We sell furniture for period houses and small guesthouses. Customers ask for one piece that holds books, hides papers and carries throws: a bookcase with a drawer and a ladder.

1. Books: three rows of books up to 330 mm tall and one row up to 170 mm, each at least 650 mm wide. Every shelf carries 30 kg and sags no more than 1.5 mm, even after years.
2. Drawer: 5 kg of papers, opening at least 180 mm. It opens with 40 N or less and must not jam when pushed off centre.
3. Looks: it stands among moulded cornices and louvred shutters and should belong with them. The drawer's contents stay hidden.
4. Ladder: mostly for show, with room for five folded throws 260 mm wide. People will step on it, so any rung must take 1000 N. One person lifts it away without tools; 7 kg at most.
5. Room: at most 1000 mm wide and 450 mm deep without the ladder. Nothing above 2100 mm. The ladder's feet stay within 1050 mm of the wall, and the drawer opens with the ladder standing there.
6. Safety: it must not fall when someone pulls forward on its top edge with 200 N. Walls are flat (fitters cut the skirting away), of masonry or with studs at 600 mm centres, and may be drilled.
7. Climate: heated in winter, damp in summer, 35 to 65% relative humidity. Scratches must be repairable at home.
8. Delivery: at most 70 kg complete. Two people put it up in 20 minutes with a drill and a screwdriver.
9. Volume: 300 a year, in lots of 25.
10. Maker: a hardwood joinery shop. It gets sound boards up to 200 mm wide, and there is no budget for dedicated machines or jigs beyond simple cutters.
11. Cost: 900 euros at the works, packed.

# The design

**What the brief comes down to**

Three loads matter: 300 N spread on a shelf, 1000 N on one rung, and 200 N pulling the top forward. The climate matters as much. I allow for wide boards swelling 0.7% across the grain between winter and summer, an estimate for teak.

**1. Solid teak, oiled.** Veneered board is cheaper, but a deep scratch goes through the veneer. Solid wood can be sanded and oiled again. Oak would also do, but it moves about half as much again: a 288 mm shelf would grow 3 mm instead of 2.

**2. A frame with loose panels, not slab sides.** A slab side 360 mm deep would grow 2.5 mm front to back, against mouldings glued along it that do not grow. It would split or open the mitres. Here the side rails run the same way as the mouldings, and thin panels, glued along their front edge only, are free to swell between the posts. Mass agrees: 18 mm sides and back, instead of 9.5 and 10 mm, add about 12 kg to a 60 kg product and break the 70 kg limit.

**3. Three tall bays, one low bay, one drawer.** The clear heights are 370, 190 and 180 mm, and the clear width is 720 mm. With four 30 mm shelf rails, 90 mm rails at head and foot and 20 mm of space below the lower one, the case comes to 1800 mm. A fourth tall bay would add 400 mm and pass 2100.

**4. Posts wide enough for two mortises at one height.** A side rail and a front or rear rail meet each post at the same level. Their mortises are 23 mm deep, and a 50 mm post leaves over 6 mm of wood between them. The deep rails have 60 mm tenons, which keep the case square. The back cannot do this, because its boards are free to move.

**5. Shelves that bend together with their rails.** An 18 mm board alone sags 5 × 300 × 720³ / (384 × 10,000 × 140,000) = 1.0 mm. Creep about doubles that over the years, which fails. A 30 × 30 mm rail in front and behind raises the stiffness to about 274,000 mm⁴ and brings the sag to 0.53 mm new, about 1.1 mm later. The front tongue is glued; the rear one floats with 2 mm of room.

**6. A drawer on ball slides.** The box is 694 mm wide and 302 mm deep. On wooden runners, with 205 mm drawn out, only 97 mm stays guided. At a friction of 0.4 it jams when pushed more than 97 / (2 × 0.4) = 121 mm off centre, and the front reaches 358 mm each way. With balls (about 0.02) that distance exceeds 2 m. The slides are screwed to bearers that lie flush with the posts' inner faces.

**7. A louvred front with a closed box behind it.** Three fixed slats, 39 × 5.5 mm, lean back 17 degrees at a pitch of 35 mm. Each covers 37.5 mm of height, so they lap by 2.5 mm. The frame also moves little: only its two 32 mm rails swell in height, 64 × 0.7% = 0.4 mm, so the 1.5 mm gaps stay open.

**8. A free ladder, leaning at 15 degrees.** A rolling ladder needs a track and wheels, which work against the cost aim, and it does not simply lift away. At 20 degrees the feet would stand 1110 mm from the wall, over the limit. At 10 degrees the middle rung lies only 168 mm behind the feet, and a climber's body hangs in front of it. At 15 degrees it lies 250 mm behind, and the feet reach 935 mm.

**9. Ladder sizes for one person on one rung.**
- Rung, 44 mm across: 1000 × 298 / 4 / 8,360 = 8.9 MPa.
- Rung tenon, 24.9 mm across, with the foot close to the rail: 1000 / 487 = 2.1 MPa in shear.
- Rail, 28 × 55 mm, at the middle rung's hole, with one rail taking everything: 120,500 × 27.5 / 337,000 = about 10 MPa.

Clear teak breaks at around 90 MPa in bending and 13 MPa in shear along the grain. The holes are blind and leave 5 mm of wood outside.

**10. Two steel brackets to the wall.** Empty, the case tips forward at about 535 N × 0.175 m / 1.8 m = 52 N at its top edge, so weight alone cannot meet 200 N. The brackets sit 600 mm apart to meet the studs. A pull at the crown's corner puts 200 × 750 / 600 = 250 N on the nearer one. At 2.5 mm thick it would bend with 250 × 36 / 41.7 = 216 MPa, and its steel yields at 235. That is too little in reserve for the part that keeps the case off people, so the brackets are 4 mm thick: 250 × 36 / 106.7 = 84 MPa. The ladder's push, up to about 230 N, presses the brackets and the case's back against the wall.

**How the shop makes it**

- Posts and rails: planed, crosscut, routed and tenoned. Mortise corners are drilled out so that square tenons fit.
- Shelves, side panels, top and bottom: glued up from strips under 200 mm, then sawn or routed.
- Back: five upright lapped boards, each 156 mm wide, so single boards serve.
- Crown and plinth: run in lengths on the spindle moulder with one profile knife each, mitred, then glued and screwed from inside.
- Drawer: slats ripped with rounded edges; slots routed with matching round ends; box housed and grooved; floor of 6 mm plywood, which is cheap and stable.
- Ladder: rails bored and routed, feet cut to the lean; rungs turned.
- One rear rail serves at head and foot, which saves a set-up.
- Oil, or shellac on the drawer box, goes on after glue-up, so the glue faces stay bare.

**Bought**

Ball slides (300 mm, 35 kg a pair), M4 knob with screw and washer, wall brackets, nylon wall plugs (not in the model yet), rubber ladder feet, glides, wood screws and nails.

**Order of assembly**

1. Glue up each side: rear post, side rails and slide bearer, panel, front post.
2. Glue each board to its front rail; put the rear rail on dry.
3. Glue these six decks into the left side, then glue on the right side.
4. Fit the crown and plinth, and drive their screws from inside: the crown's through the top bay, the plinth's from below.
5. Fit the outer slides, back boards, glides and brackets.
6. Build the drawer: slats between stiles, rails, inner front, knob, floor, back, sides, inner slides.
7. Glue the rungs into the ladder rails, nail the tenons and screw on the feet.
8. At the customer's: screw the brackets to the wall, push in the drawer and lean the ladder on the crown.

**Check against the brief**

1. Books: met on size, with bays 370 and 190 mm high and 720 mm wide. Sag is 0.53 mm new by calculation; the 1.1 mm with creep is to be tested. Neither figure counts the board's own bending across the grain, from rail to rail; that must be worked out and added before release.
2. Drawer: opening met, 205 mm. Pull is estimated at up to 20 N, where the slides leave their hold-in; to be tested. Jamming: met by calculation.
3. Looks: met with the mouldings and louvres; the closed box hides the contents.
4. Ladder: five rungs, 298 mm clear, met. Strength is met by calculation. Mass is met: 8.1 litres of wood at 0.65 kg is about 5.3 kg. It lifts away without tools. Stepping on it is not met until the ladder has its hooks.
5. Room: met. The case is 900 mm wide and 400 mm deep; the ladder's top is at about 1880 mm and its feet reach 935 mm. The open drawer's front clears the ladder by about 240 mm.
6. Safety: the 4 mm brackets hold by calculation, at 84 MPa against a yield of 235; a pull test must confirm them, and the fixing in each kind of wall is to be tested. Masonry also needs wall plugs; two nylon ones to suit the 5 mm wall screws have yet to be added to the parts.
7. Climate: 2 mm of swelling uses all the room behind a shelf, and 1 mm uses the gap in each back lap. Nothing is left over, so both must be made wider. To be tested in a damp room. Repair: met by solid wood and oil.
8. Delivery: mass met, about 60 kg. The 20 minutes are to be tested.
9. Volume: the processes suit lots of 25, but room for 12 lots a year isn't shown; the shop hours per lot have to be worked out.
10. Maker: met; no single board is wider than 200 mm, and simple cutters suffice.
11. Cost: not costed. Timber, labour, bought parts and packing must be priced against the 900 euros before release. The free ladder, plywood floor, shared rear rail and standard hardware serve it.

Weak spots:
- Only friction holds the ladder's top sideways, so a climber who leans out can bring it down. Before release it needs lift-off hooks to the case, sized for 1000 N on the top rung, that stop the top sliding sideways and the feet running out.
- Its feet need a friction of 0.23 with a person on the top rung. Rubber should give 0.6 or more, but a waxed floor must be tried.
- The case is unsafe until the brackets are screwed to the wall.

Open points, not yet in the model that follows:
- the ladder's hooks. The load on them when the feet slip, their shape, their fixing to the ladder's rails and what they catch on the case have to be worked out;
- more room for swelling behind the shelves and in the back's laps;
- two nylon wall plugs for masonry.

They hold up the release, as do the sums still to be done for the shelves' sag and the cost.

design.py (build123d, millimetres) builds the pieces and their assembly, and ends with product, the parts list, where each made piece names the folder of its shop programs. Its other words: bodies: what moves as one, the first standing still; joins: how the copies of a body hold; joints: a tree, each at 0 in the pose drawn; loose: taken away before the rest moves; stops: copies that meet at the end of a range; order: each copy with the way it comes from, and how far; show: about six seconds of the product at work; stands: false if it is held, hung or bolted down; mounted: what a wall, door or bench holds; carries: the load of its use; yearly: how many are made in a year; spec: the ratings, loads, sizes and flows of such a product.

FILE: design.py
"""Teak bookcase in frame and panel, with a louvered drawer and a leaning ladder."""
from math import cos, radians, sin, tan

from build123d import *


# Case
WIDTH, DEPTH, HEIGHT = 820, 360, 1800  # without the mouldings
POST_W, SHELF_RAIL_H = 50, 30
RAIL_T, RAIL_H = 30, 90  # the front rails reach behind the mouldings
SILL, DRAWER_BAY, LOW_BAY, BAY = 110, 180, 190, 370
EASE = 1.5  # radius on the edges of posts and rails
FIT = 0.2  # play of a glued joint
SLIP = 0.5  # play of a slot that shuts in a slat or the drawer's floor
END_PLAY = 0.5  # at the ends of boards
ROOM = 2  # for a wide board to swell
TENON_T, TENON_L = 10, 22
RAIL_TENON, SHELF_TENON = 60, 20  # heights
MORTISE_DEPTH = TENON_L + 1
MOUTH, MOUTH_R = 1.5, 2.5  # chamfer round a post's mortise, which leads the tenon in
RELIEF_D, RELIEF_INSET = 4, 1.4  # drilled corners let a square tenon into a routed mortise
PANEL_T, PANEL_GROOVE = 9.5, 10
BOARD_T, TONGUE, TONGUE_INSET, TONGUE_R = 18, 8, 40, 5
BOARD_GROOVE = TONGUE + 1
BACK_BOARDS, BACK_PITCH, BACK_GAP = 5, 147, 1
BACK_T, BACK_REBATE, LAP = 10, 14, 10
GLIDE_D, GLIDE_H, GLIDE_RECESS = 20, 4, 1

OPENING = WIDTH - 2 * POST_W
SPAN = DEPTH - 2 * RAIL_T - BACK_T  # between front and rear posts
MID_Y, REAR_Y = RAIL_T + SPAN / 2, RAIL_T + SPAN
SIDE_X = (WIDTH - RAIL_T) / 2  # middle of the side rails and panels
LOW_RAIL_Z, TOP_RAIL_Z = SILL - RAIL_H / 2, HEIGHT - RAIL_H / 2
DRAWER_SHELF_Z = SILL + DRAWER_BAY + SHELF_RAIL_H
SHELF_Z = [DRAWER_SHELF_Z, *[DRAWER_SHELF_Z + LOW_BAY + SHELF_RAIL_H + i * (BAY + SHELF_RAIL_H) for i in range(3)]]
SHELF_RAIL_Z = [z - SHELF_RAIL_H / 2 for z in SHELF_Z]
GROOVE_DROP = BOARD_T - (TONGUE + FIT) / 2  # from a rail's top to the middle of its groove
BOARD_W = SPAN - ROOM
BOARD_Y = RAIL_T + BOARD_W / 2
SHELF_L = 2 * (SIDE_X - END_PLAY) - PANEL_T
TOP_L = 2 * (SIDE_X - END_PLAY) - RAIL_T
PANEL_W = SPAN + 2 * (PANEL_GROOVE - ROOM)
PANEL_L = HEIGHT - RAIL_H - SILL + 2 * (PANEL_GROOVE - END_PLAY)
BACK_L = HEIGHT - SILL + RAIL_H
BACK_W = BACK_PITCH + LAP - BACK_GAP
BACK_SCREW_Z = (RAIL_H / 2, BACK_L - RAIL_H / 2)
BACK_X = [(i - (BACK_BOARDS - 1) / 2) * BACK_PITCH for i in range(BACK_BOARDS)]

# Mouldings: (out, up, radius of the arc that ends there; positive bulges, negative is hollow)
CROWN_H, CROWN_OUT, NOSE_R = 68, 40, 4
CROWN = [(2, 0, 0), (10, 8, 10), (12, 8, 0), (13, 14, -8), (15, 14, 0), (16, 25, 7), (20, 34, -10), (22, 34, 0),
         (24, 39, 4), (31, 52, 14), (33, 52, 0), (CROWN_OUT, CROWN_H - NOSE_R, 14), (CROWN_OUT - NOSE_R, CROWN_H, NOSE_R), (0, CROWN_H, 0)]
PLINTH_H, PLINTH_T = 76, 22
PLINTH = [(PLINTH_T, 0, 0), (PLINTH_T, 62, 0), (18, 66, 4), (10, 71, -10), (3, PLINTH_H, 8), (0, PLINTH_H, 0)]
FRONT_SCREWS, RETURN_SCREWS = (-280, 0, 280), (-90, 90)
SCREW_RISE = 2
MOULDING_PILOT = 14  # stops 4 short of the crown's face; the screw's point cuts its own last millimetre
CROWN_SCREW_Z = TOP_RAIL_Z - SCREW_RISE - (HEIGHT - CROWN_H)
PLINTH_SCREW_Z = LOW_RAIL_Z + SCREW_RISE - GLIDE_H

# Fixings
SCREW_D, CLEAR_D, PILOT_D, SINK_D = 3.5, 4, 2.5, 7.2  # countersunk wood screws and their holes
MOULDING_SCREW, SHORT_SCREW, LONG_SCREW, SLIDE_SCREW = 45, 25, 30, 13  # lengths
PIN, NAIL = (1.4, 25), (1.4, 45)  # diameter and length; shot from an air nailer, without pilot holes

# Anti-tip brackets: rigid, so that they take a pull on the shelves and the ladder's push alike
BRACKET_H, BRACKET_L, BRACKET_W, BRACKET_T = 50, 40, 40, 4
BRACKET_X, BRACKET_PITCH = 300, 20  # for wall studs at 600
WALL_SCREW_D, WALL_SCREW_L, WALL_SCREW_Z = 5, 50, 36
BRACKET_SCREWS = [h * BRACKET_X + e * BRACKET_PITCH / 2 for h in (-1, 1) for e in (-1, 1)]
BRACKET_SCREW_Y = BACK_T + RAIL_T / 2  # from the wall

# Drawer front
GAP = 1.5
FRONT_W, FRONT_H = OPENING - 2 * GAP, DRAWER_BAY - 2 * GAP
FRONT_T = 24
FRONT_RAIL_H, STILE_W = 32, 30
STILE_TENON_T, STILE_TENON_W, STILE_TENON_L = 8, 14, 20
SLATS, SLAT_W, SLAT_PITCH = 3, 39, 35
SLAT_T, SLAT_TILT = 5.5, 17
SLAT_SLOT, STILE_MORTISE_DEPTH = 8, STILE_TENON_L + 1
KNOB_D = 24
KNOB_L, KNOB_HOLE = 22, 4.5
KNOB_SCREW_L, KNOB_THREAD, WASHER_T = 45, 10, 0.8  # standard M4 knob fixing
STILE_L, STILE_X = FRONT_H - 2 * FRONT_RAIL_H, (FRONT_W - STILE_W) / 2
SLAT_L = FRONT_W - 2 * (STILE_W - SLAT_SLOT + END_PLAY)
SLAT_Z = [(i - (SLATS - 1) / 2) * SLAT_PITCH for i in range(SLATS)]
FRONT_RAIL_Z = (FRONT_H - FRONT_RAIL_H) / 2
DRAWER_Z = SILL + DRAWER_BAY / 2

# Drawer slides: standard side-mount ball slides, 35 x 12.7 x 300, with their end holes 224 apart
SLIDE_H, SLIDE_T, SLIDE_L, STROKE = 35, 12.7, 300, 205
SLIDE_ROOM, SLIDE_WEB, SLIDE_HOLES = 13, 2, (-112, 0, 112)  # the slides take 12.7 to 13.5 beside the box
LUG_L, LUG_Y = 6, 5.7  # the out-stop at the mouth of the outer member
CATCH_T, CATCH_W, CATCH_BARB = 1.2, 5.5, 1.5  # the sprung catch of the inner member
CATCH_Y, CATCH_Z, CATCH_TIP, CATCH_ROOT = 6, 4.5, 15, 135
CATCH_X = STROKE + LUG_L - SLIDE_L / 2
BEARER_H = 45

# Drawer box
BOX_H, BOX_T = 172, 14
LOCK = 6  # tongues and grooves of the box
FLOOR_T, FLOOR_RISE = 6, 7
BOX_SCREWS, BOX_SCREW_Z = (-240, 240), 67
BOX_W, BOX_D = OPENING - 2 * SLIDE_ROOM, 2 * (MID_Y - FRONT_T)
BOX_INSIDE = BOX_W - 2 * BOX_T
LOCK_Y = BOX_D / 2 - BOX_T + LOCK / 2
FLOOR_Z = FLOOR_RISE + (FLOOR_T - BOX_H) / 2
FLOOR_L, FLOOR_W = BOX_INSIDE + 2 * (LOCK - END_PLAY), BOX_D - 2 * (BOX_T - LOCK + END_PLAY)

# Ladder
LADDER_L, LADDER_T = 1940, 28
LADDER_W = 55  # front to back
LADDER_END_R, LADDER_FOOT_R, LADDER_EDGE_R = 14, 7, 6
RUNGS, RUNG_D, RUNG_L, RUNG_PITCH, FIRST_RUNG = 5, 44, 298, 330, 305
RUNG_HOLE, RUNG_TENON_L, RUNG_CHAMFER, RUNG_NAIL_INSET = 25, 22, 1, 7.5
RUNG_TENON_D, RUNG_HOLE_DEPTH = RUNG_HOLE - 0.1, RUNG_TENON_L + 1
RUNG_AT = [FIRST_RUNG + i * RUNG_PITCH for i in range(RUNGS)]
LADDER_X, LEAN = 220, 15
PAD_L, PAD_W, PAD_H, PAD_RECESS = 35, 15, 4, 1.5  # rubber feet, flat on the floor
PAD_Y, PAD_SCREWS = 5, (-9, 9)  # set back from the toe
HEEL = LADDER_W / 2 * tan(radians(LEAN))  # the foot is cut to the lean
LADDER_CORNERS = [(-HEEL, -LADDER_W / 2, LADDER_FOOT_R), (LADDER_L, -LADDER_W / 2, LADDER_END_R),
                  (LADDER_L, LADDER_W / 2, LADDER_END_R), (HEEL, LADDER_W / 2, LADDER_FOOT_R)]
SOLE = Plane((0, 0, -LADDER_T / 2), x_dir=(sin(radians(LEAN)), cos(radians(LEAN)), 0), z_dir=(-cos(radians(LEAN)), sin(radians(LEAN)), 0))
FOOT_Y = NOSE_R - CROWN_OUT - (NOSE_R + LADDER_W / 2) / cos(radians(LEAN)) - (HEIGHT - NOSE_R - PAD_H) * tan(radians(LEAN))

ON_BASE = (Align.CENTER, Align.CENTER, Align.MIN)


def face_at(y):
    """A face that looks toward +y, with x along the piece."""
    return Plane((0, y, 0), x_dir=(1, 0, 0), z_dir=(0, 1, 0))


def pilot_depth(screw_length, through):
    return screw_length - through + 1


def mortise(length, width):
    with BuildSketch() as outline:
        Rectangle(length + FIT, width + FIT)
        with GridLocations(length + FIT - 2 * RELIEF_INSET, width + FIT - 2 * RELIEF_INSET, 2, 2):
            Circle(RELIEF_D / 2)
    return outline.sketch


def post(depth):
    """Inner face at x = 0, grooved face at y = 0, floor at z = 0."""
    inner = Plane((0, RAIL_T / 2, 0), x_dir=(0, 0, 1), z_dir=(-1, 0, 0))
    grooved = Plane((POST_W - RAIL_T / 2, 0, 0), x_dir=(0, 0, 1), z_dir=(0, -1, 0))
    mortises = [(face * Pos(z, 0), RAIL_TENON) for face in (inner, grooved) for z in (LOW_RAIL_Z, TOP_RAIL_Z)]
    mortises += [(inner * Pos(z, 0), SHELF_TENON) for z in SHELF_RAIL_Z]
    mortises += [(grooved * Pos(DRAWER_Z, POST_W - RAIL_T), SHELF_TENON)]  # for the slide bearer
    with BuildPart() as part:
        with BuildSketch(Plane.XY.offset(GLIDE_H)):
            RectangleRounded(POST_W, depth, EASE, align=Align.MIN)
        extrude(amount=HEIGHT - GLIDE_H)
        for place, tenon in mortises:
            with BuildSketch(place):
                RectangleRounded(tenon + FIT + 2 * MOUTH, TENON_T + FIT + 2 * MOUTH, MOUTH_R)
            extrude(amount=-MOUTH, taper=45, mode=Mode.SUBTRACT)
            with BuildSketch(place):
                add(mortise(tenon, TENON_T))
            extrude(amount=-MORTISE_DEPTH, mode=Mode.SUBTRACT)
        with BuildSketch(grooved):
            with Locations(((LOW_RAIL_Z + TOP_RAIL_Z) / 2, 0)):
                Rectangle(TOP_RAIL_Z - LOW_RAIL_Z, PANEL_T + FIT)
        extrude(amount=-PANEL_GROOVE, mode=Mode.SUBTRACT)
        with Locations((POST_W / 2, RAIL_T / 2, GLIDE_H)):
            Cylinder(PILOT_D / 2, pilot_depth(SHORT_SCREW, GLIDE_H - GLIDE_RECESS), align=ON_BASE, mode=Mode.SUBTRACT)
    return part.part


def make_front_post_left():
    return post(RAIL_T)


def make_front_post_right():
    return mirror(make_front_post_left(), Plane.YZ)


def make_rear_post_right():
    with BuildPart() as part:
        add(post(RAIL_T + BACK_T))
        with Locations((0, RAIL_T, 0)):
            Box(BACK_REBATE, BACK_T, HEIGHT, align=Align.MIN, mode=Mode.SUBTRACT)
    return part.part


def make_rear_post_left():
    return mirror(make_rear_post_right(), Plane.YZ)


def rail(length, height, tenon, screws=(), rise=0):
    """Tenoned at both ends; the screws of a moulding go in from its inner face, +y."""
    with BuildPart() as part:
        with BuildSketch(Plane.YZ):
            RectangleRounded(RAIL_T, height, EASE)
        extrude(amount=length / 2, both=True)
        Box(length + 2 * TENON_L, TENON_T, tenon)
        for x in screws:
            with Locations(face_at(RAIL_T / 2) * Pos(x, -rise)):
                CounterSinkHole(CLEAR_D / 2, SINK_D / 2, counter_sink_angle=90)
    return part.part


def cross_rail(height, tenon, screws=(), rise=0):
    """Grooved for the tongue of a board that lies flush with its top."""
    with BuildPart() as part:
        add(rail(OPENING, height, tenon, screws, rise))
        with Locations((0, (RAIL_T - BOARD_GROOVE) / 2, height / 2 - GROOVE_DROP)):
            Box(OPENING, BOARD_GROOVE, TONGUE + FIT, mode=Mode.SUBTRACT)
    return part.part


def make_top_rail():
    return cross_rail(RAIL_H, RAIL_TENON, FRONT_SCREWS, -SCREW_RISE)


def make_bottom_rail():
    return cross_rail(RAIL_H, RAIL_TENON, FRONT_SCREWS, SCREW_RISE)


def make_rear_rail():
    """One piece for top and bottom; the upper one takes the wall brackets."""
    with BuildPart() as part:
        add(cross_rail(RAIL_H, RAIL_TENON))
        with Locations([Plane.XZ.offset(RAIL_T / 2) * Pos(x, 0) for x in BACK_X]):
            Hole(PILOT_D / 2, pilot_depth(SHORT_SCREW, BACK_T))
        with Locations([(x, 0, RAIL_H / 2) for x in BRACKET_SCREWS]):
            Hole(PILOT_D / 2, pilot_depth(LONG_SCREW, BRACKET_T))
    return part.part


def make_shelf_rail():
    return cross_rail(SHELF_RAIL_H, SHELF_TENON)


def make_side_rail():
    with BuildPart() as part:
        add(rail(SPAN, RAIL_H, RAIL_TENON, RETURN_SCREWS, SCREW_RISE))
        with Locations((0, 0, (RAIL_H - PANEL_GROOVE) / 2)):
            Box(SPAN, PANEL_T + FIT, PANEL_GROOVE, mode=Mode.SUBTRACT)
    return part.part


def make_slide_bearer():
    """Tenoned between the posts, flush with their inner faces."""
    with BuildPart() as part:
        add(rail(SPAN, BEARER_H, SHELF_TENON))
        with Locations([face_at(RAIL_T / 2) * Pos(x, 0) for x in SLIDE_HOLES]):
            Hole(PILOT_D / 2, pilot_depth(SHORT_SCREW, SLIDE_WEB))
    return part.part


def block(length, width, height):
    with BuildPart() as part:
        Box(length, width, height, align=ON_BASE)
    return part.part


def make_side_panel():
    """The front edge is glued in its groove and the others float."""
    # edge-glued boards, drawn as one piece
    return block(PANEL_T, PANEL_W, PANEL_L)


def board(length):
    """Underside at z = 0. The front tongue is glued and the rear one floats."""
    # edge-glued boards, drawn as one piece
    with BuildPart() as part:
        with BuildSketch() as outline:
            Rectangle(length, BOARD_W)
            Rectangle(length - 2 * TONGUE_INSET, BOARD_W + 2 * TONGUE)
            roots = outline.vertices().group_by(lambda v: abs(v.X))[0].group_by(lambda v: abs(v.Y))[0]
            fillet(roots, TONGUE_R)
        extrude(amount=TONGUE)
        Box(length, BOARD_W, BOARD_T, align=ON_BASE)
    return part.part


def make_shelf():
    return board(SHELF_L)


def make_top():
    return board(TOP_L)


def make_bottom():
    return board(TOP_L)


def back_board(*laps):
    """Shiplapped on the given sides, and fixed along its middle only, so that it can swell both ways."""
    with BuildPart() as part:
        with BuildSketch():
            Rectangle(BACK_W, BACK_T)
            with Locations([(side * (BACK_W - LAP) / 2, side * BACK_T / 2) for side in laps]):
                Rectangle(LAP, BACK_T, mode=Mode.SUBTRACT)
        extrude(amount=BACK_L)
        with Locations([face_at(BACK_T / 2) * Pos(0, -z) for z in BACK_SCREW_Z]):
            CounterSinkHole(CLEAR_D / 2, SINK_D / 2, counter_sink_angle=90)
    return part.part


def make_back_board():
    return back_board(-1, 1)


def make_back_board_left():
    return back_board(1)


def make_back_board_right():
    return back_board(-1)


def moulding_profile(steps):
    with BuildSketch() as profile:
        with BuildLine():
            start = (0, 0)
            for out, up, radius in [*steps, (0, 0, 0)]:
                if radius:
                    RadiusArc(start, (-out, up), radius)
                else:
                    Line(start, (-out, up))
                start = (-out, up)
        make_face()
    return profile.sketch


def moulding(steps, start, end, screws, screw_z, end_mitre=45):
    """Its back lies at y = 0 from x = start to end, where it is mitred."""
    with BuildPart() as part:
        with BuildSketch(Plane.YZ):
            add(moulding_profile(steps))
        extrude(amount=WIDTH, both=True)
        split(bisect_by=Plane((start, 0, 0), z_dir=(1, -1, 0)))
        split(bisect_by=Plane((end, 0, 0), z_dir=(-1, -tan(radians(end_mitre)), 0)))
        with Locations([face_at(0) * Pos(x, -screw_z) for x in screws]):
            Hole(PILOT_D / 2, MOULDING_PILOT)
    return part.part


def make_crown_front():
    return moulding(CROWN, -WIDTH / 2, WIDTH / 2, FRONT_SCREWS, CROWN_SCREW_Z)


def make_crown_right():
    return moulding(CROWN, -MID_Y, DEPTH - MID_Y, RETURN_SCREWS, CROWN_SCREW_Z, end_mitre=0)


def make_crown_left():
    return mirror(make_crown_right(), Plane.YZ)


def make_plinth_front():
    return moulding(PLINTH, -WIDTH / 2, WIDTH / 2, FRONT_SCREWS, PLINTH_SCREW_Z)


def make_plinth_right():
    return moulding(PLINTH, -MID_Y, DEPTH - MID_Y, RETURN_SCREWS, PLINTH_SCREW_Z, end_mitre=0)


def make_plinth_left():
    return mirror(make_plinth_right(), Plane.YZ)


def make_drawer_bottom_rail():
    with BuildPart() as part:
        Box(FRONT_W, FRONT_T, FRONT_RAIL_H)
        with BuildSketch(Plane.XY.offset(FRONT_RAIL_H / 2)):
            with Locations((-STILE_X, 0), (STILE_X, 0)):
                add(mortise(STILE_TENON_W, STILE_TENON_T))
        extrude(amount=-STILE_MORTISE_DEPTH, mode=Mode.SUBTRACT)
        with Locations([face_at(FRONT_T / 2) * Pos(x, BOX_SCREW_Z - FRONT_RAIL_Z) for x in BOX_SCREWS]):
            Hole(PILOT_D / 2, pilot_depth(LONG_SCREW, BOX_T))
    return part.part


def make_drawer_top_rail():
    with BuildPart() as part:
        add(make_drawer_bottom_rail())
        with Locations(face_at(FRONT_T / 2)):
            Hole(KNOB_HOLE / 2)
    return part.part


def make_drawer_stile_left():
    with BuildPart() as part:
        Box(STILE_W, FRONT_T, STILE_L)
        Box(STILE_TENON_W, STILE_TENON_T, STILE_L + 2 * STILE_TENON_L)
        with BuildSketch(Plane.YZ.offset(STILE_W / 2)):
            with Locations([(0, z) for z in SLAT_Z]):
                SlotOverall(SLAT_W + SLIP, SLAT_T + SLIP, rotation=90 - SLAT_TILT)
        extrude(amount=-SLAT_SLOT, mode=Mode.SUBTRACT)
    return part.part


def make_drawer_stile_right():
    return mirror(make_drawer_stile_left(), Plane.YZ)


def make_slat():
    with BuildPart() as part:
        with BuildSketch(Plane.YZ):
            SlotOverall(SLAT_W, SLAT_T)
        extrude(amount=SLAT_L / 2, both=True)
    return part.part


def make_drawer_side():
    """Inner face toward +y, housed at both ends; the slide is screwed to the outer face."""
    with BuildPart() as part:
        Box(BOX_D, BOX_T, BOX_H)
        with BuildSketch(face_at(BOX_T / 2)):
            with Locations((-LOCK_Y, 0), (LOCK_Y, 0)):
                Rectangle(LOCK + FIT, BOX_H)
            with Locations((0, -FLOOR_Z)):
                Rectangle(2 * LOCK_Y, FLOOR_T + SLIP)
        extrude(amount=-LOCK, mode=Mode.SUBTRACT)
        with Locations([Plane.XZ.offset(BOX_T / 2) * Pos(x, 0) for x in SLIDE_HOLES]):
            Hole(PILOT_D / 2, pilot_depth(SLIDE_SCREW, SLIDE_WEB))
    return part.part


def make_drawer_back():
    """Inner face toward +y, with a tongue at each end."""
    with BuildPart() as part:
        with BuildSketch():
            Rectangle(BOX_INSIDE, BOX_T)
            with Locations((0, (BOX_T - LOCK) / 2)):
                Rectangle(FLOOR_L, LOCK)
        extrude(amount=BOX_H / 2, both=True)
        with Locations((0, (BOX_T - LOCK) / 2, FLOOR_Z)):
            Box(BOX_W, LOCK, FLOOR_T + SLIP, mode=Mode.SUBTRACT)
    return part.part


def make_drawer_inner_front():
    with BuildPart() as part:
        add(make_drawer_back())
        with Locations([face_at(BOX_T / 2) * Pos(x, -z) for x in BOX_SCREWS for z in (-BOX_SCREW_Z, BOX_SCREW_Z)]):
            CounterSinkHole(CLEAR_D / 2, SINK_D / 2, counter_sink_angle=90)
        with Locations(face_at(BOX_T / 2) * Pos(0, -FRONT_RAIL_Z)):
            Hole(KNOB_HOLE / 2)
    return part.part


def make_drawer_floor():
    return block(FLOOR_L, FLOOR_W, FLOOR_T)

def make_ladder_rail_right():
    """Middle of the foot at x = 0, inner face at z = 0, rear edge toward +y."""
    with BuildPart() as part:
        with BuildSketch() as outline:
            Polygon([(x, y) for x, y, r in LADDER_CORNERS], align=None)
            for x, y, r in LADDER_CORNERS:
                fillet(outline.vertices().sort_by_distance((x, y))[0], r)
        extrude(amount=-LADDER_T)
        fillet(part.faces().filter_by(Axis.Z).edges(), LADDER_EDGE_R)
        with Locations([(x, 0) for x in RUNG_AT]):
            CounterSinkHole(RUNG_HOLE / 2, RUNG_HOLE / 2 + RUNG_CHAMFER, RUNG_HOLE_DEPTH, 90)
        with Locations([SOLE * Pos(PAD_Y + y, 0) for y in PAD_SCREWS]):
            Hole(PILOT_D / 2, pilot_depth(LONG_SCREW, PAD_H - PAD_RECESS))
    return part.part


def make_ladder_rail_left():
    return mirror(make_ladder_rail_right(), Plane.XZ)


def make_rung():
    with BuildPart() as part:
        Cylinder(RUNG_TENON_D / 2, RUNG_L + 2 * RUNG_TENON_L)
        chamfer(part.edges().filter_by(GeomType.CIRCLE), RUNG_CHAMFER)
        Cylinder(RUNG_D / 2, RUNG_L)
    return part.part

# Bought parts
def make_knob():
    """Cast mushroom knob with a ring on its face, tapped M4."""
    r = KNOB_D / 2
    with BuildPart() as part:
        with BuildSketch(Plane.XZ):
            with BuildLine():
                Polyline((0, KNOB_L), (0, KNOB_THREAD), (2, KNOB_THREAD), (2, 0), (7, 0), (7, 2))
                RadiusArc((7, 2), (9, 13), 7)
                ThreePointArc((9, 13), (r, 16), (10, 19))
                Polyline((10, 19), (7.5, 20), (7, 19.5), (6, 20.5))
                RadiusArc((6, 20.5), (0, KNOB_L), -13)
            make_face()
        revolve(axis=Axis.Z)
    return part.part


def make_knob_screw():
    with BuildPart() as part:
        Cylinder(4, 3.1, align=ON_BASE)
        fillet(part.edges().sort_by(Axis.Z)[-1], 1.8)
        with Locations((0, 0, -KNOB_SCREW_L)):
            Cylinder(2, KNOB_SCREW_L, align=ON_BASE)
    return part.part


def make_washer():
    with BuildPart() as part:
        Cylinder(4.5, WASHER_T, align=ON_BASE)
        Hole(2.15)
    return part.part


def make_wood_screw(length, d=SCREW_D):
    with BuildPart() as part:
        with BuildSketch(Plane.XZ):
            Polygon((0, 0), (0, -length), (d / 2, 1.2 * d - length), (d / 2, -d / 2), (d, 0), align=None)
        revolve(axis=Axis.Z)
    return part.part


def make_nail(d, length):
    """Lost head, driven flush."""
    with BuildPart() as part:
        with BuildSketch(Plane.XZ):
            Polygon((0, 0), (0, -length), (d / 2, 2 * d - length), (d / 2, -d), (0.8 * d, 0), align=None)
        revolve(axis=Axis.Z)
    return part.part


def make_glide():
    with BuildPart() as part:
        Cylinder(GLIDE_D / 2, GLIDE_H, align=ON_BASE)
        with Locations(Rot(X=180)):
            CounterSinkHole(CLEAR_D / 2, SCREW_D + GLIDE_RECESS, counter_sink_angle=90)
    return part.part


def make_ladder_pad():
    """Tread at z = 0; the screws bear on moulded-in washers."""
    with BuildPart() as part:
        with BuildSketch():
            RectangleRounded(PAD_W, PAD_L, PAD_W / 4)
        extrude(amount=PAD_H)
        with Locations([Pos(0, y) * Rot(X=180) for y in PAD_SCREWS]):
            CounterSinkHole(CLEAR_D / 2, SCREW_D + PAD_RECESS, counter_sink_angle=90)
    return part.part


def make_wall_bracket():
    """The wall is at y = 0 and the case's top at z = 0."""
    with BuildPart() as part:
        with BuildSketch(Plane.YZ) as section:
            Rectangle(BRACKET_L, BRACKET_T, align=(Align.MAX, Align.MIN))
            Rectangle(BRACKET_T, BRACKET_H, align=(Align.MAX, Align.MIN))
            fillet(section.vertices().sort_by_distance((0, 0))[0], 2 * BRACKET_T)
            fillet(section.vertices().sort_by_distance((-BRACKET_T, BRACKET_T))[0], BRACKET_T)
        extrude(amount=BRACKET_W / 2, both=True)
        with Locations([(e * BRACKET_PITCH / 2, -BRACKET_SCREW_Y, BRACKET_T) for e in (-1, 1)]):
            CounterSinkHole(CLEAR_D / 2, SINK_D / 2, counter_sink_angle=90)
        with Locations(Plane.XZ.offset(BRACKET_T) * Pos(0, WALL_SCREW_Z)):
            CounterSinkHole(WALL_SCREW_D / 2 + 0.25, WALL_SCREW_D, counter_sink_angle=90)
    return part.part


def slide_core(play=0):
    """Section of the slide's inner member with its two rows of balls."""
    with BuildSketch() as core:
        with Locations((SLIDE_ROOM - 5, 0)):
            Rectangle(10 + 2 * play, 26 + 2 * play)
        with Locations((6.5, -13), (6.5, 13)):
            Circle(2.5 + play)
    return core.sketch


def make_slide_outer():
    """Its back lies at y = 0, with a stop at each end."""
    # drawn without the ball cage and the hold-in detent
    with BuildPart() as part:
        with BuildSketch(Plane.YZ):
            Rectangle(SLIDE_T - SLIDE_WEB, SLIDE_H, align=(Align.MIN, Align.CENTER))
            add(slide_core(0.1), mode=Mode.SUBTRACT)
            with Locations((SLIDE_WEB, 0)):
                Rectangle(SLIDE_T, 22, align=(Align.MIN, Align.CENTER), mode=Mode.SUBTRACT)
        extrude(amount=SLIDE_L / 2, both=True)
        with Locations((SLIDE_L / 2, 0, 0)):
            Box(SLIDE_WEB, SLIDE_T - SLIDE_WEB, SLIDE_H, align=(Align.MAX, Align.MIN, Align.CENTER))
        with Locations((-SLIDE_L / 2, 0, CATCH_Z)):
            Box(LUG_L, LUG_Y, CATCH_W, align=Align.MIN)
        with Locations([face_at(SLIDE_WEB) * Pos(x, 0) for x in SLIDE_HOLES]):
            CounterSinkHole(CLEAR_D / 2, SINK_D / 2, counter_sink_angle=90)
    return part.part


def make_slide_inner():
    """The catch rides over the out-stop on the way in; a finger on its tip frees the drawer."""
    web = SLIDE_ROOM - SLIDE_WEB
    with BuildPart() as part:
        with BuildSketch(Plane.YZ.offset(-SLIDE_L / 2)):
            add(slide_core())
            Rectangle(web, 22, align=(Align.MIN, Align.CENTER), mode=Mode.SUBTRACT)
        extrude(amount=SLIDE_L - SLIDE_WEB)
        with BuildSketch(Plane.XY.offset(CATCH_Z)):
            Polygon((CATCH_TIP, CATCH_Y), (CATCH_X, CATCH_Y), (CATCH_X, CATCH_Y - CATCH_BARB), (CATCH_X + 10, CATCH_Y), (CATCH_ROOT + 8, CATCH_Y),
                    (CATCH_ROOT + 8, web), (CATCH_ROOT, web), (CATCH_ROOT, CATCH_Y + CATCH_T), (CATCH_TIP, CATCH_Y + CATCH_T), align=None)
        extrude(amount=CATCH_W)
        with Locations([Plane.XZ.offset(-web) * Pos(x, 0) for x in SLIDE_HOLES]):
            CounterSinkHole(CLEAR_D / 2, SINK_D / 2, counter_sink_angle=90)
    return part.part


if __name__ == "__main__":
    HANDS = (-1, 1)
    TURNED, ALONG, OVER = Rot(Z=180), Rot(Z=90), Rot(X=180)
    FROM_REAR, FROM_FRONT = Rot(X=-90), Rot(X=90)
    shelf_rail, side_rail, shelf, slat = make_shelf_rail(), make_side_rail(), make_shelf(), make_slat()
    moulding_screw, short_screw, long_screw, slide_screw = map(make_wood_screw, (MOULDING_SCREW, SHORT_SCREW, LONG_SCREW, SLIDE_SCREW))
    pin, nail, rung = make_nail(*PIN), make_nail(*NAIL), make_rung()
    sides = [Pos(h * SIDE_X, MID_Y, z) * Rot(Z=h * 90) * Rot(Y=flip) for h in HANDS for z, flip in ((LOW_RAIL_Z, 0), (TOP_RAIL_Z, 180))]
    feet = [Pos(h * (WIDTH - POST_W) / 2, y + RAIL_T / 2, 0) for h in HANDS for y in (0, REAR_Y)]
    slides = [Pos(h * OPENING / 2, MID_Y, DRAWER_Z) * ALONG * Rot(X=90 - h * 90) for h in HANDS]
    brackets = [Pos(h * BRACKET_X, DEPTH, HEIGHT) for h in HANDS]
    back = Pos(0, DEPTH - BACK_T / 2, HEIGHT - BACK_L)
    drawer = Pos(0, FRONT_T / 2, DRAWER_Z)
    box = Pos(0, MID_Y, DRAWER_Z)
    ladder = Pos(LADDER_X, FOOT_Y, PAD_H) * Rot(X=-LEAN)
    pads = [Pos(LADDER_X + h * (RUNG_L + LADDER_T) / 2, FOOT_Y + PAD_Y, 0) for h in HANDS]
    assembly = Compound(children=[
        Pos(-OPENING / 2, RAIL_T, 0) * TURNED * make_front_post_left(),  # Front post left-1
        Pos(OPENING / 2, RAIL_T, 0) * TURNED * make_front_post_right(),  # Front post right-1
        Pos(-OPENING / 2, REAR_Y, 0) * make_rear_post_left(),  # Rear post left-1
        Pos(OPENING / 2, REAR_Y, 0) * make_rear_post_right(),  # Rear post right-1
        *[place * side_rail for place in sides],  # Side rail
        *[place * Pos(0, -RAIL_T / 2, 0) * make_slide_bearer() for place in slides],  # Slide bearer
        *[Pos(h * SIDE_X, MID_Y - ROOM, SILL - PANEL_GROOVE) * make_side_panel() for h in HANDS],  # Side panel
        Pos(0, RAIL_T / 2, LOW_RAIL_Z) * make_bottom_rail(),  # Bottom rail-1
        Pos(0, RAIL_T / 2, TOP_RAIL_Z) * make_top_rail(),  # Top rail-1
        *[Pos(0, REAR_Y + RAIL_T / 2, z) * TURNED * make_rear_rail() for z in (LOW_RAIL_Z, TOP_RAIL_Z)],  # Rear rail
        *[Pos(0, RAIL_T / 2, z) * shelf_rail for z in SHELF_RAIL_Z],  # Shelf rail
        *[Pos(0, REAR_Y + RAIL_T / 2, z) * TURNED * shelf_rail for z in SHELF_RAIL_Z],  # Shelf rail
        Pos(0, BOARD_Y, SILL - BOARD_T) * make_bottom(),  # Bottom-1
        *[Pos(0, BOARD_Y, z - BOARD_T) * shelf for z in SHELF_Z],  # Shelf
        Pos(0, BOARD_Y, HEIGHT - BOARD_T) * make_top(),  # Top-1
        back * Pos(BACK_X[0], 0, 0) * make_back_board_left(),  # Back board left-1
        *[back * Pos(x, 0, 0) * make_back_board() for x in BACK_X[1:-1]],  # Back board
        back * Pos(BACK_X[-1], 0, 0) * make_back_board_right(),  # Back board right-1
        *[Pos(x, DEPTH, z) * FROM_REAR * short_screw for x in BACK_X for z in (LOW_RAIL_Z, TOP_RAIL_Z)],  # Back screw
        *[Pos(x, DEPTH, z) * FROM_REAR * pin for x in BACK_X for z in SHELF_RAIL_Z],  # Back nail
        Pos(0, 0, HEIGHT - CROWN_H) * make_crown_front(),  # Crown front-1
        Pos(-WIDTH / 2, MID_Y, HEIGHT - CROWN_H) * Rot(Z=-90) * make_crown_left(),  # Crown left-1
        Pos(WIDTH / 2, MID_Y, HEIGHT - CROWN_H) * ALONG * make_crown_right(),  # Crown right-1
        Pos(0, 0, GLIDE_H) * make_plinth_front(),  # Plinth front-1
        Pos(-WIDTH / 2, MID_Y, GLIDE_H) * Rot(Z=-90) * make_plinth_left(),  # Plinth left-1
        Pos(WIDTH / 2, MID_Y, GLIDE_H) * ALONG * make_plinth_right(),  # Plinth right-1
        *[Pos(x, RAIL_T, z) * FROM_REAR * moulding_screw for z in (LOW_RAIL_Z + SCREW_RISE, TOP_RAIL_Z - SCREW_RISE) for x in FRONT_SCREWS],  # Moulding screw
        *[place * Pos(x, RAIL_T / 2, SCREW_RISE) * FROM_REAR * moulding_screw for place in sides for x in RETURN_SCREWS],  # Moulding screw
        *[foot * make_glide() for foot in feet],  # Glide
        *[foot * Pos(0, 0, GLIDE_RECESS) * OVER * short_screw for foot in feet],  # Glide screw
        *[place * make_wall_bracket() for place in brackets],  # Wall bracket
        *[Pos(x, DEPTH - BRACKET_SCREW_Y, HEIGHT + BRACKET_T) * long_screw for x in BRACKET_SCREWS],  # Bracket screw
        *[place * Pos(0, -BRACKET_T, WALL_SCREW_Z) * FROM_FRONT * make_wood_screw(WALL_SCREW_L, WALL_SCREW_D) for place in brackets],  # Wall screw
        *[place * make_slide_outer() for place in slides],  # Slide outer
        *[place * Pos(x, SLIDE_WEB, 0) * FROM_REAR * short_screw for place in slides for x in SLIDE_HOLES],  # Bearer screw
        *[place * make_slide_inner() for place in slides],  # Slide inner
        *[place * Pos(x, SLIDE_ROOM - SLIDE_WEB, 0) * FROM_FRONT * slide_screw for place in slides for x in SLIDE_HOLES],  # Slide screw
        drawer * Pos(0, 0, -FRONT_RAIL_Z) * make_drawer_bottom_rail(),  # Drawer bottom rail-1
        drawer * Pos(0, 0, FRONT_RAIL_Z) * Rot(Y=180) * make_drawer_top_rail(),  # Drawer top rail-1
        drawer * Pos(-STILE_X, 0, 0) * make_drawer_stile_left(),  # Drawer stile left-1
        drawer * Pos(STILE_X, 0, 0) * make_drawer_stile_right(),  # Drawer stile right-1
        *[drawer * Pos(0, 0, z) * Rot(X=90 - SLAT_TILT) * Pos(0, 0, -SLIP / 2) * slat for z in SLAT_Z],  # Slat
        box * Pos(0, (BOX_T - BOX_D) / 2, 0) * make_drawer_inner_front(),  # Drawer inner front-1
        box * Pos(0, (BOX_D - BOX_T) / 2, 0) * TURNED * make_drawer_back(),  # Drawer back-1
        *[box * Pos(h * (BOX_W - BOX_T) / 2, 0, 0) * Rot(Z=h * 90) * make_drawer_side() for h in HANDS],  # Drawer side
        box * Pos(0, 0, FLOOR_Z - (FLOOR_T + SLIP) / 2) * make_drawer_floor(),  # Drawer floor-1
        *[Pos(x, FRONT_T + BOX_T, DRAWER_Z + e * BOX_SCREW_Z) * FROM_REAR * long_screw for x in BOX_SCREWS for e in HANDS],  # Front screw
        Pos(0, 0, DRAWER_Z + FRONT_RAIL_Z) * FROM_FRONT * make_knob(),  # Knob-1
        Pos(0, FRONT_T + BOX_T, DRAWER_Z + FRONT_RAIL_Z) * FROM_REAR * make_washer(),  # Knob washer-1
        Pos(0, FRONT_T + BOX_T + WASHER_T, DRAWER_Z + FRONT_RAIL_Z) * FROM_REAR * make_knob_screw(),  # Knob screw-1
        ladder * Pos(-RUNG_L / 2, 0, 0) * TURNED * Rot(Y=-90) * make_ladder_rail_left(),  # Ladder rail left-1
        ladder * Pos(RUNG_L / 2, 0, 0) * Rot(Y=-90) * make_ladder_rail_right(),  # Ladder rail right-1
        *[ladder * Pos(0, 0, z) * Rot(Y=90) * rung for z in RUNG_AT],  # Rung
        *[ladder * Pos(h * (RUNG_L / 2 + RUNG_NAIL_INSET), LADDER_W / 2, z) * FROM_REAR * nail for h in HANDS for z in RUNG_AT],  # Rung nail
        *[place * make_ladder_pad() for place in pads],  # Ladder pad
        *[place * Pos(0, y, PAD_RECESS) * OVER * long_screw for place in pads for y in PAD_SCREWS],  # Pad screw
    ])


def copies(name, first, last):
    return [f"{name}-{i}" for i in range(first, last + 1)]


def glued(these, those):
    return [[a, b, "glue"] for a in these for b in those]


def put(names, way=None, travel=50):
    return {"put": names, "from": way, "travel": travel} if way else {"put": names}


def side_steps(hand, n):
    return {"group": f"{hand} side", "steps": [
        put([f"Rear post {hand}-1"]), put([*copies("Side rail", 2 * n - 1, 2 * n), f"Slide bearer-{n}"], FRONT),
        put([f"Side panel-{n}"], FRONT, DEPTH), put([f"Front post {hand}-1"], FRONT)]}


def deck_steps(name, front_rail, board, rear_rail):
    """On the bench, the board is glued and clamped to its front rail; the rear rail goes on dry."""
    return {"group": name, "steps": [put([front_rail]), put([board], REAR), put([rear_rail], REAR)]}


LEFT, RIGHT, FRONT, REAR, BELOW, ABOVE = [-1, 0, 0], [1, 0, 0], [0, -1, 0], [0, 1, 0], [0, 0, -1], [0, 0, 1]
CASE_PIECES = ["Front post left", "Front post right", "Rear post left", "Rear post right", "Side rail", "Side panel", "Bottom rail",
               "Top rail", "Rear rail", "Shelf rail", "Bottom", "Shelf", "Top", "Back board left", "Back board", "Back board right",
               "Crown front", "Crown left", "Crown right", "Plinth front", "Plinth left", "Plinth right",
               "Drawer bottom rail", "Drawer top rail", "Drawer stile left", "Drawer stile right", "Slat"]
UNSTAINED_PIECES = ["Slide bearer", "Drawer inner front", "Drawer back", "Drawer side", "Ladder rail left", "Ladder rail right", "Rung"]
FRONT_POSTS, REAR_POSTS = ["Front post left-1", "Front post right-1"], ["Rear post left-1", "Rear post right-1"]
FRONT_RAILS = ["Bottom rail-1", *copies("Shelf rail", 1, 4), "Top rail-1"]
REAR_RAILS = ["Rear rail-1", *copies("Shelf rail", 5, 8), "Rear rail-2"]
BOARDS = ["Bottom-1", *copies("Shelf", 1, 4), "Top-1"]
DECKS = [f"deck {i}" for i in range(1, len(BOARDS) + 1)]
STILES, DRAWER_RAILS = ["Drawer stile left-1", "Drawer stile right-1"], ["Drawer bottom rail-1", "Drawer top rail-1"]
BOX_ENDS, BOX_SIDES = ["Drawer inner front-1", "Drawer back-1"], copies("Drawer side", 1, 2)
SLAT_COPIES, RUNG_COPIES, LADDER_RAILS = copies("Slat", 1, SLATS), copies("Rung", 1, RUNGS), ["Ladder rail left-1", "Ladder rail right-1"]
PADS, BRACKETS, WALL_SCREWS = copies("Ladder pad", 1, 2), copies("Wall bracket", 1, 2), copies("Wall screw", 1, 2)
DRAWER = [*DRAWER_RAILS, *STILES, *SLAT_COPIES, *BOX_ENDS, *BOX_SIDES, "Drawer floor-1", *copies("Front screw", 1, 4),
          "Knob-1", "Knob washer-1", "Knob screw-1", *copies("Slide inner", 1, 2), *copies("Slide screw", 1, 6)]
SLIDE = f"ball-bearing drawer slide {SLIDE_H} x {SLIDE_T} x {SLIDE_L}, {STROKE} travel, 35 kg a pair, with end stops, hold-in and release lever"

product = {
    "name": "Bookcase with louvered drawer and leaning ladder",
    "yearly": 300,
    "pieces": {
        **{name: {"folder": name.lower().replace(" ", "_"), "material": "teak", "finish": "walnut"} for name in CASE_PIECES},  # teak, oiled in a walnut tone after the glue-up
        **{name: {"folder": name.lower().replace(" ", "_"), "material": "teak", "finish": "teak"} for name in UNSTAINED_PIECES},
        "Drawer floor": {"folder": "drawer_floor", "material": "plywood", "finish": "plywood"},
        "Knob": {"bought": "cast cabinet knob 24 mm, M4", "material": "brass CC754S", "finish": "pewter", "grams": 36,
                 "threads": [{"male": False, "d": 4, "pitch": 0.7, "from": [0, 0, 0], "to": [0, 0, KNOB_THREAD]}]},
        "Knob screw": {"bought": f"ISO7045 M4x{KNOB_SCREW_L}"},
        "Knob washer": {"bought": "ISO7089 M4"},
        **{name: {"bought": f"WOOD {SCREW_D}x{length}"} for name, length in (
            ("Moulding screw", MOULDING_SCREW), ("Back screw", SHORT_SCREW), ("Glide screw", SHORT_SCREW), ("Bearer screw", SHORT_SCREW),
            ("Slide screw", SLIDE_SCREW), ("Front screw", LONG_SCREW), ("Bracket screw", LONG_SCREW), ("Pad screw", LONG_SCREW))},
        "Wall screw": {"bought": f"WOOD {WALL_SCREW_D}x{WALL_SCREW_L}"},
        **{name: {"bought": "lost-head nail %g x %g" % size, "material": "stainless steel 304", "finish": "steel"}
           for name, size in (("Back nail", PIN), ("Rung nail", NAIL))},
        **{name: {"bought": SLIDE, "material": "steel DC01", "finish": "zinc steel", "grams": grams} for name, grams in (("Slide outer", 160), ("Slide inner", 100))},
        "Wall bracket": {"bought": f"anti-tip angle bracket {BRACKET_H} x {BRACKET_L} x {BRACKET_W} x {BRACKET_T}", "material": "mild steel S235", "finish": "zinc steel"},
        "Ladder pad": {"bought": f"screw-on rubber foot {PAD_L} x {PAD_W} x {PAD_H} with steel washers", "material": "rubber", "finish": "black rubber"},
        "Glide": {"bought": f"screw-on furniture glide {GLIDE_D} x {GLIDE_H}", "material": "PA6", "finish": "brown plastic"},
    },
    "bodies": {
        "case": FRONT_POSTS,
        "drawer": DRAWER,
        "ladder": [*LADDER_RAILS, *RUNG_COPIES, *copies("Rung nail", 1, 2 * RUNGS), *PADS, *copies("Pad screw", 1, 4)],
    },

    "joins": [
        *glued(FRONT_RAILS, FRONT_POSTS), *glued(REAR_RAILS, REAR_POSTS),
        *glued([*copies("Side rail", 1, 2), "Slide bearer-1"], [FRONT_POSTS[0], REAR_POSTS[0]]),
        *glued([*copies("Side rail", 3, 4), "Slide bearer-2"], [FRONT_POSTS[1], REAR_POSTS[1]]),
        *[[a, b, "glue"] for a, b in zip(BOARDS + copies("Side panel", 1, 2), FRONT_RAILS + FRONT_POSTS)],
        *glued(["Crown front-1"], ["Top rail-1", "Crown left-1", "Crown right-1"]),
        *glued(["Plinth front-1"], ["Bottom rail-1", "Plinth left-1", "Plinth right-1"]),
        *[[a, b, "glue"] for a, b in zip(["Plinth left-1", "Crown left-1", "Plinth right-1", "Crown right-1"], copies("Side rail", 1, 4))],
        *glued(STILES, DRAWER_RAILS + SLAT_COPIES), *glued(BOX_SIDES, BOX_ENDS + ["Drawer floor-1"]),
        *glued(RUNG_COPIES, LADDER_RAILS),
    ],
    "joints": [
        {"name": "pull", "type": "slide", "on": "case", "moves": "drawer", "at": [0, 0, DRAWER_Z], "axis": FRONT, "range": [0, STROKE]},
        # nothing guides the ladder: it stands on the floor, leans on the crown and is lifted away by hand
        {"name": "carry off", "type": "slide", "on": "case", "moves": "ladder", "at": [LADDER_X, FOOT_Y, 0], "axis": FRONT, "range": [0, 300], "loose": True},
    ],
    "stops": [{"joint": "pull", "at": end, "between": ["Slide inner-1", "Slide outer-1"]} for end in (0, STROKE)],

    "order": [
        side_steps("left", 1), side_steps("right", 2),
        *map(deck_steps, DECKS, FRONT_RAILS, BOARDS, REAR_RAILS),
        # the decks set in the left side while the right one, put on dry, holds them square; then that is glued
        put(["@left side"]), *[put([f"@{deck}"], RIGHT) for deck in DECKS], put(["@right side"], RIGHT),
        put(["Crown front-1", "Plinth front-1"], FRONT),
        put(["Crown left-1", "Plinth left-1"], LEFT),
        put(["Crown right-1", "Plinth right-1"], RIGHT),
        *[{"put": copies("Moulding screw", a, b), "path": [[x, y, 0], [0, 0, -150], [0, -DEPTH, 0]]}
          for a, b, x, y in ((1, 6, 0, 60), (7, 10, 100, 0), (11, 14, -100, 0))],
        put(copies("Slide outer", 1, 2), FRONT, DEPTH),
        *[{"put": copies("Bearer screw", a, b), "path": [[x, 0, 0], [0, -DEPTH, 0]]} for a, b, x in ((1, 3, 60), (4, 6, -60))],
        *[put([name], REAR) for name in ("Back board left-1", *copies("Back board", 1, BACK_BOARDS - 2), "Back board right-1")],
        put(copies("Back screw", 1, 2 * BACK_BOARDS), REAR), put(copies("Back nail", 1, BACK_BOARDS * len(SHELF_RAIL_Z)), REAR),
        put(copies("Glide", 1, 4), BELOW), put(copies("Glide screw", 1, 4), BELOW),
        put(BRACKETS, ABOVE), put(copies("Bracket screw", 1, 4), ABOVE), put(WALL_SCREWS, FRONT, 60),
        {"group": "drawer", "steps": [
            put(STILES[:1]), put(SLAT_COPIES, RIGHT), put(STILES[1:], RIGHT), put(DRAWER_RAILS[:1], BELOW), put(DRAWER_RAILS[1:], ABOVE),
            put(BOX_ENDS[:1], REAR), put(copies("Front screw", 1, 4), REAR),
            put(["Knob-1"], FRONT), put(["Knob washer-1"], REAR), put(["Knob screw-1"], REAR),
            put(["Drawer floor-1"], REAR), put(BOX_ENDS[1:], REAR), put(BOX_SIDES[:1], LEFT), put(BOX_SIDES[1:], RIGHT),
            put(["Slide inner-1"], LEFT), put(copies("Slide screw", 1, 3), LEFT), put(["Slide inner-2"], RIGHT), put(copies("Slide screw", 4, 6), RIGHT)]},
        put(["@drawer"], FRONT, DEPTH),
        {"group": "ladder", "steps": [
            put(LADDER_RAILS[:1]), put(RUNG_COPIES, RIGHT), put(LADDER_RAILS[1:], RIGHT),
            put(copies("Rung nail", 1, 2 * RUNGS), [0, cos(radians(LEAN)), -sin(radians(LEAN))]), put(PADS, BELOW), put(copies("Pad screw", 1, 4), BELOW)]},
        put(["@ladder"], FRONT, 100),
    ],
    "show": [{"move": {"pull": STROKE}, "seconds": 2.5}, {"move": {"pull": STROKE}, "seconds": 1}, {"move": {"pull": 0}, "seconds": 2.5}],
    "stands": False, "mounted": [*BRACKETS, *WALL_SCREWS],  # the case stands on its glides; the wall keeps it from tipping
    "carries": [*[{"on": [name], "newtons": 300} for name in BOARDS[1:-1]], {"on": ["Drawer floor-1"], "newtons": 50},
                {"on": ["Rung-3"], "newtons": 1000}],  # a person on the ladder, with the case screwed to the wall
    "spec": {"size": [WIDTH + 2 * CROWN_OUT, None, None], "grams": 60000,
             "work": [{"drive": "pull", "by": "hand", "out": "pull", "travel": STROKE}],
             "loads": [{"on": "Top rail-1", "newtons": 200, "way": FRONT}]},  # a pull against the wall brackets
}
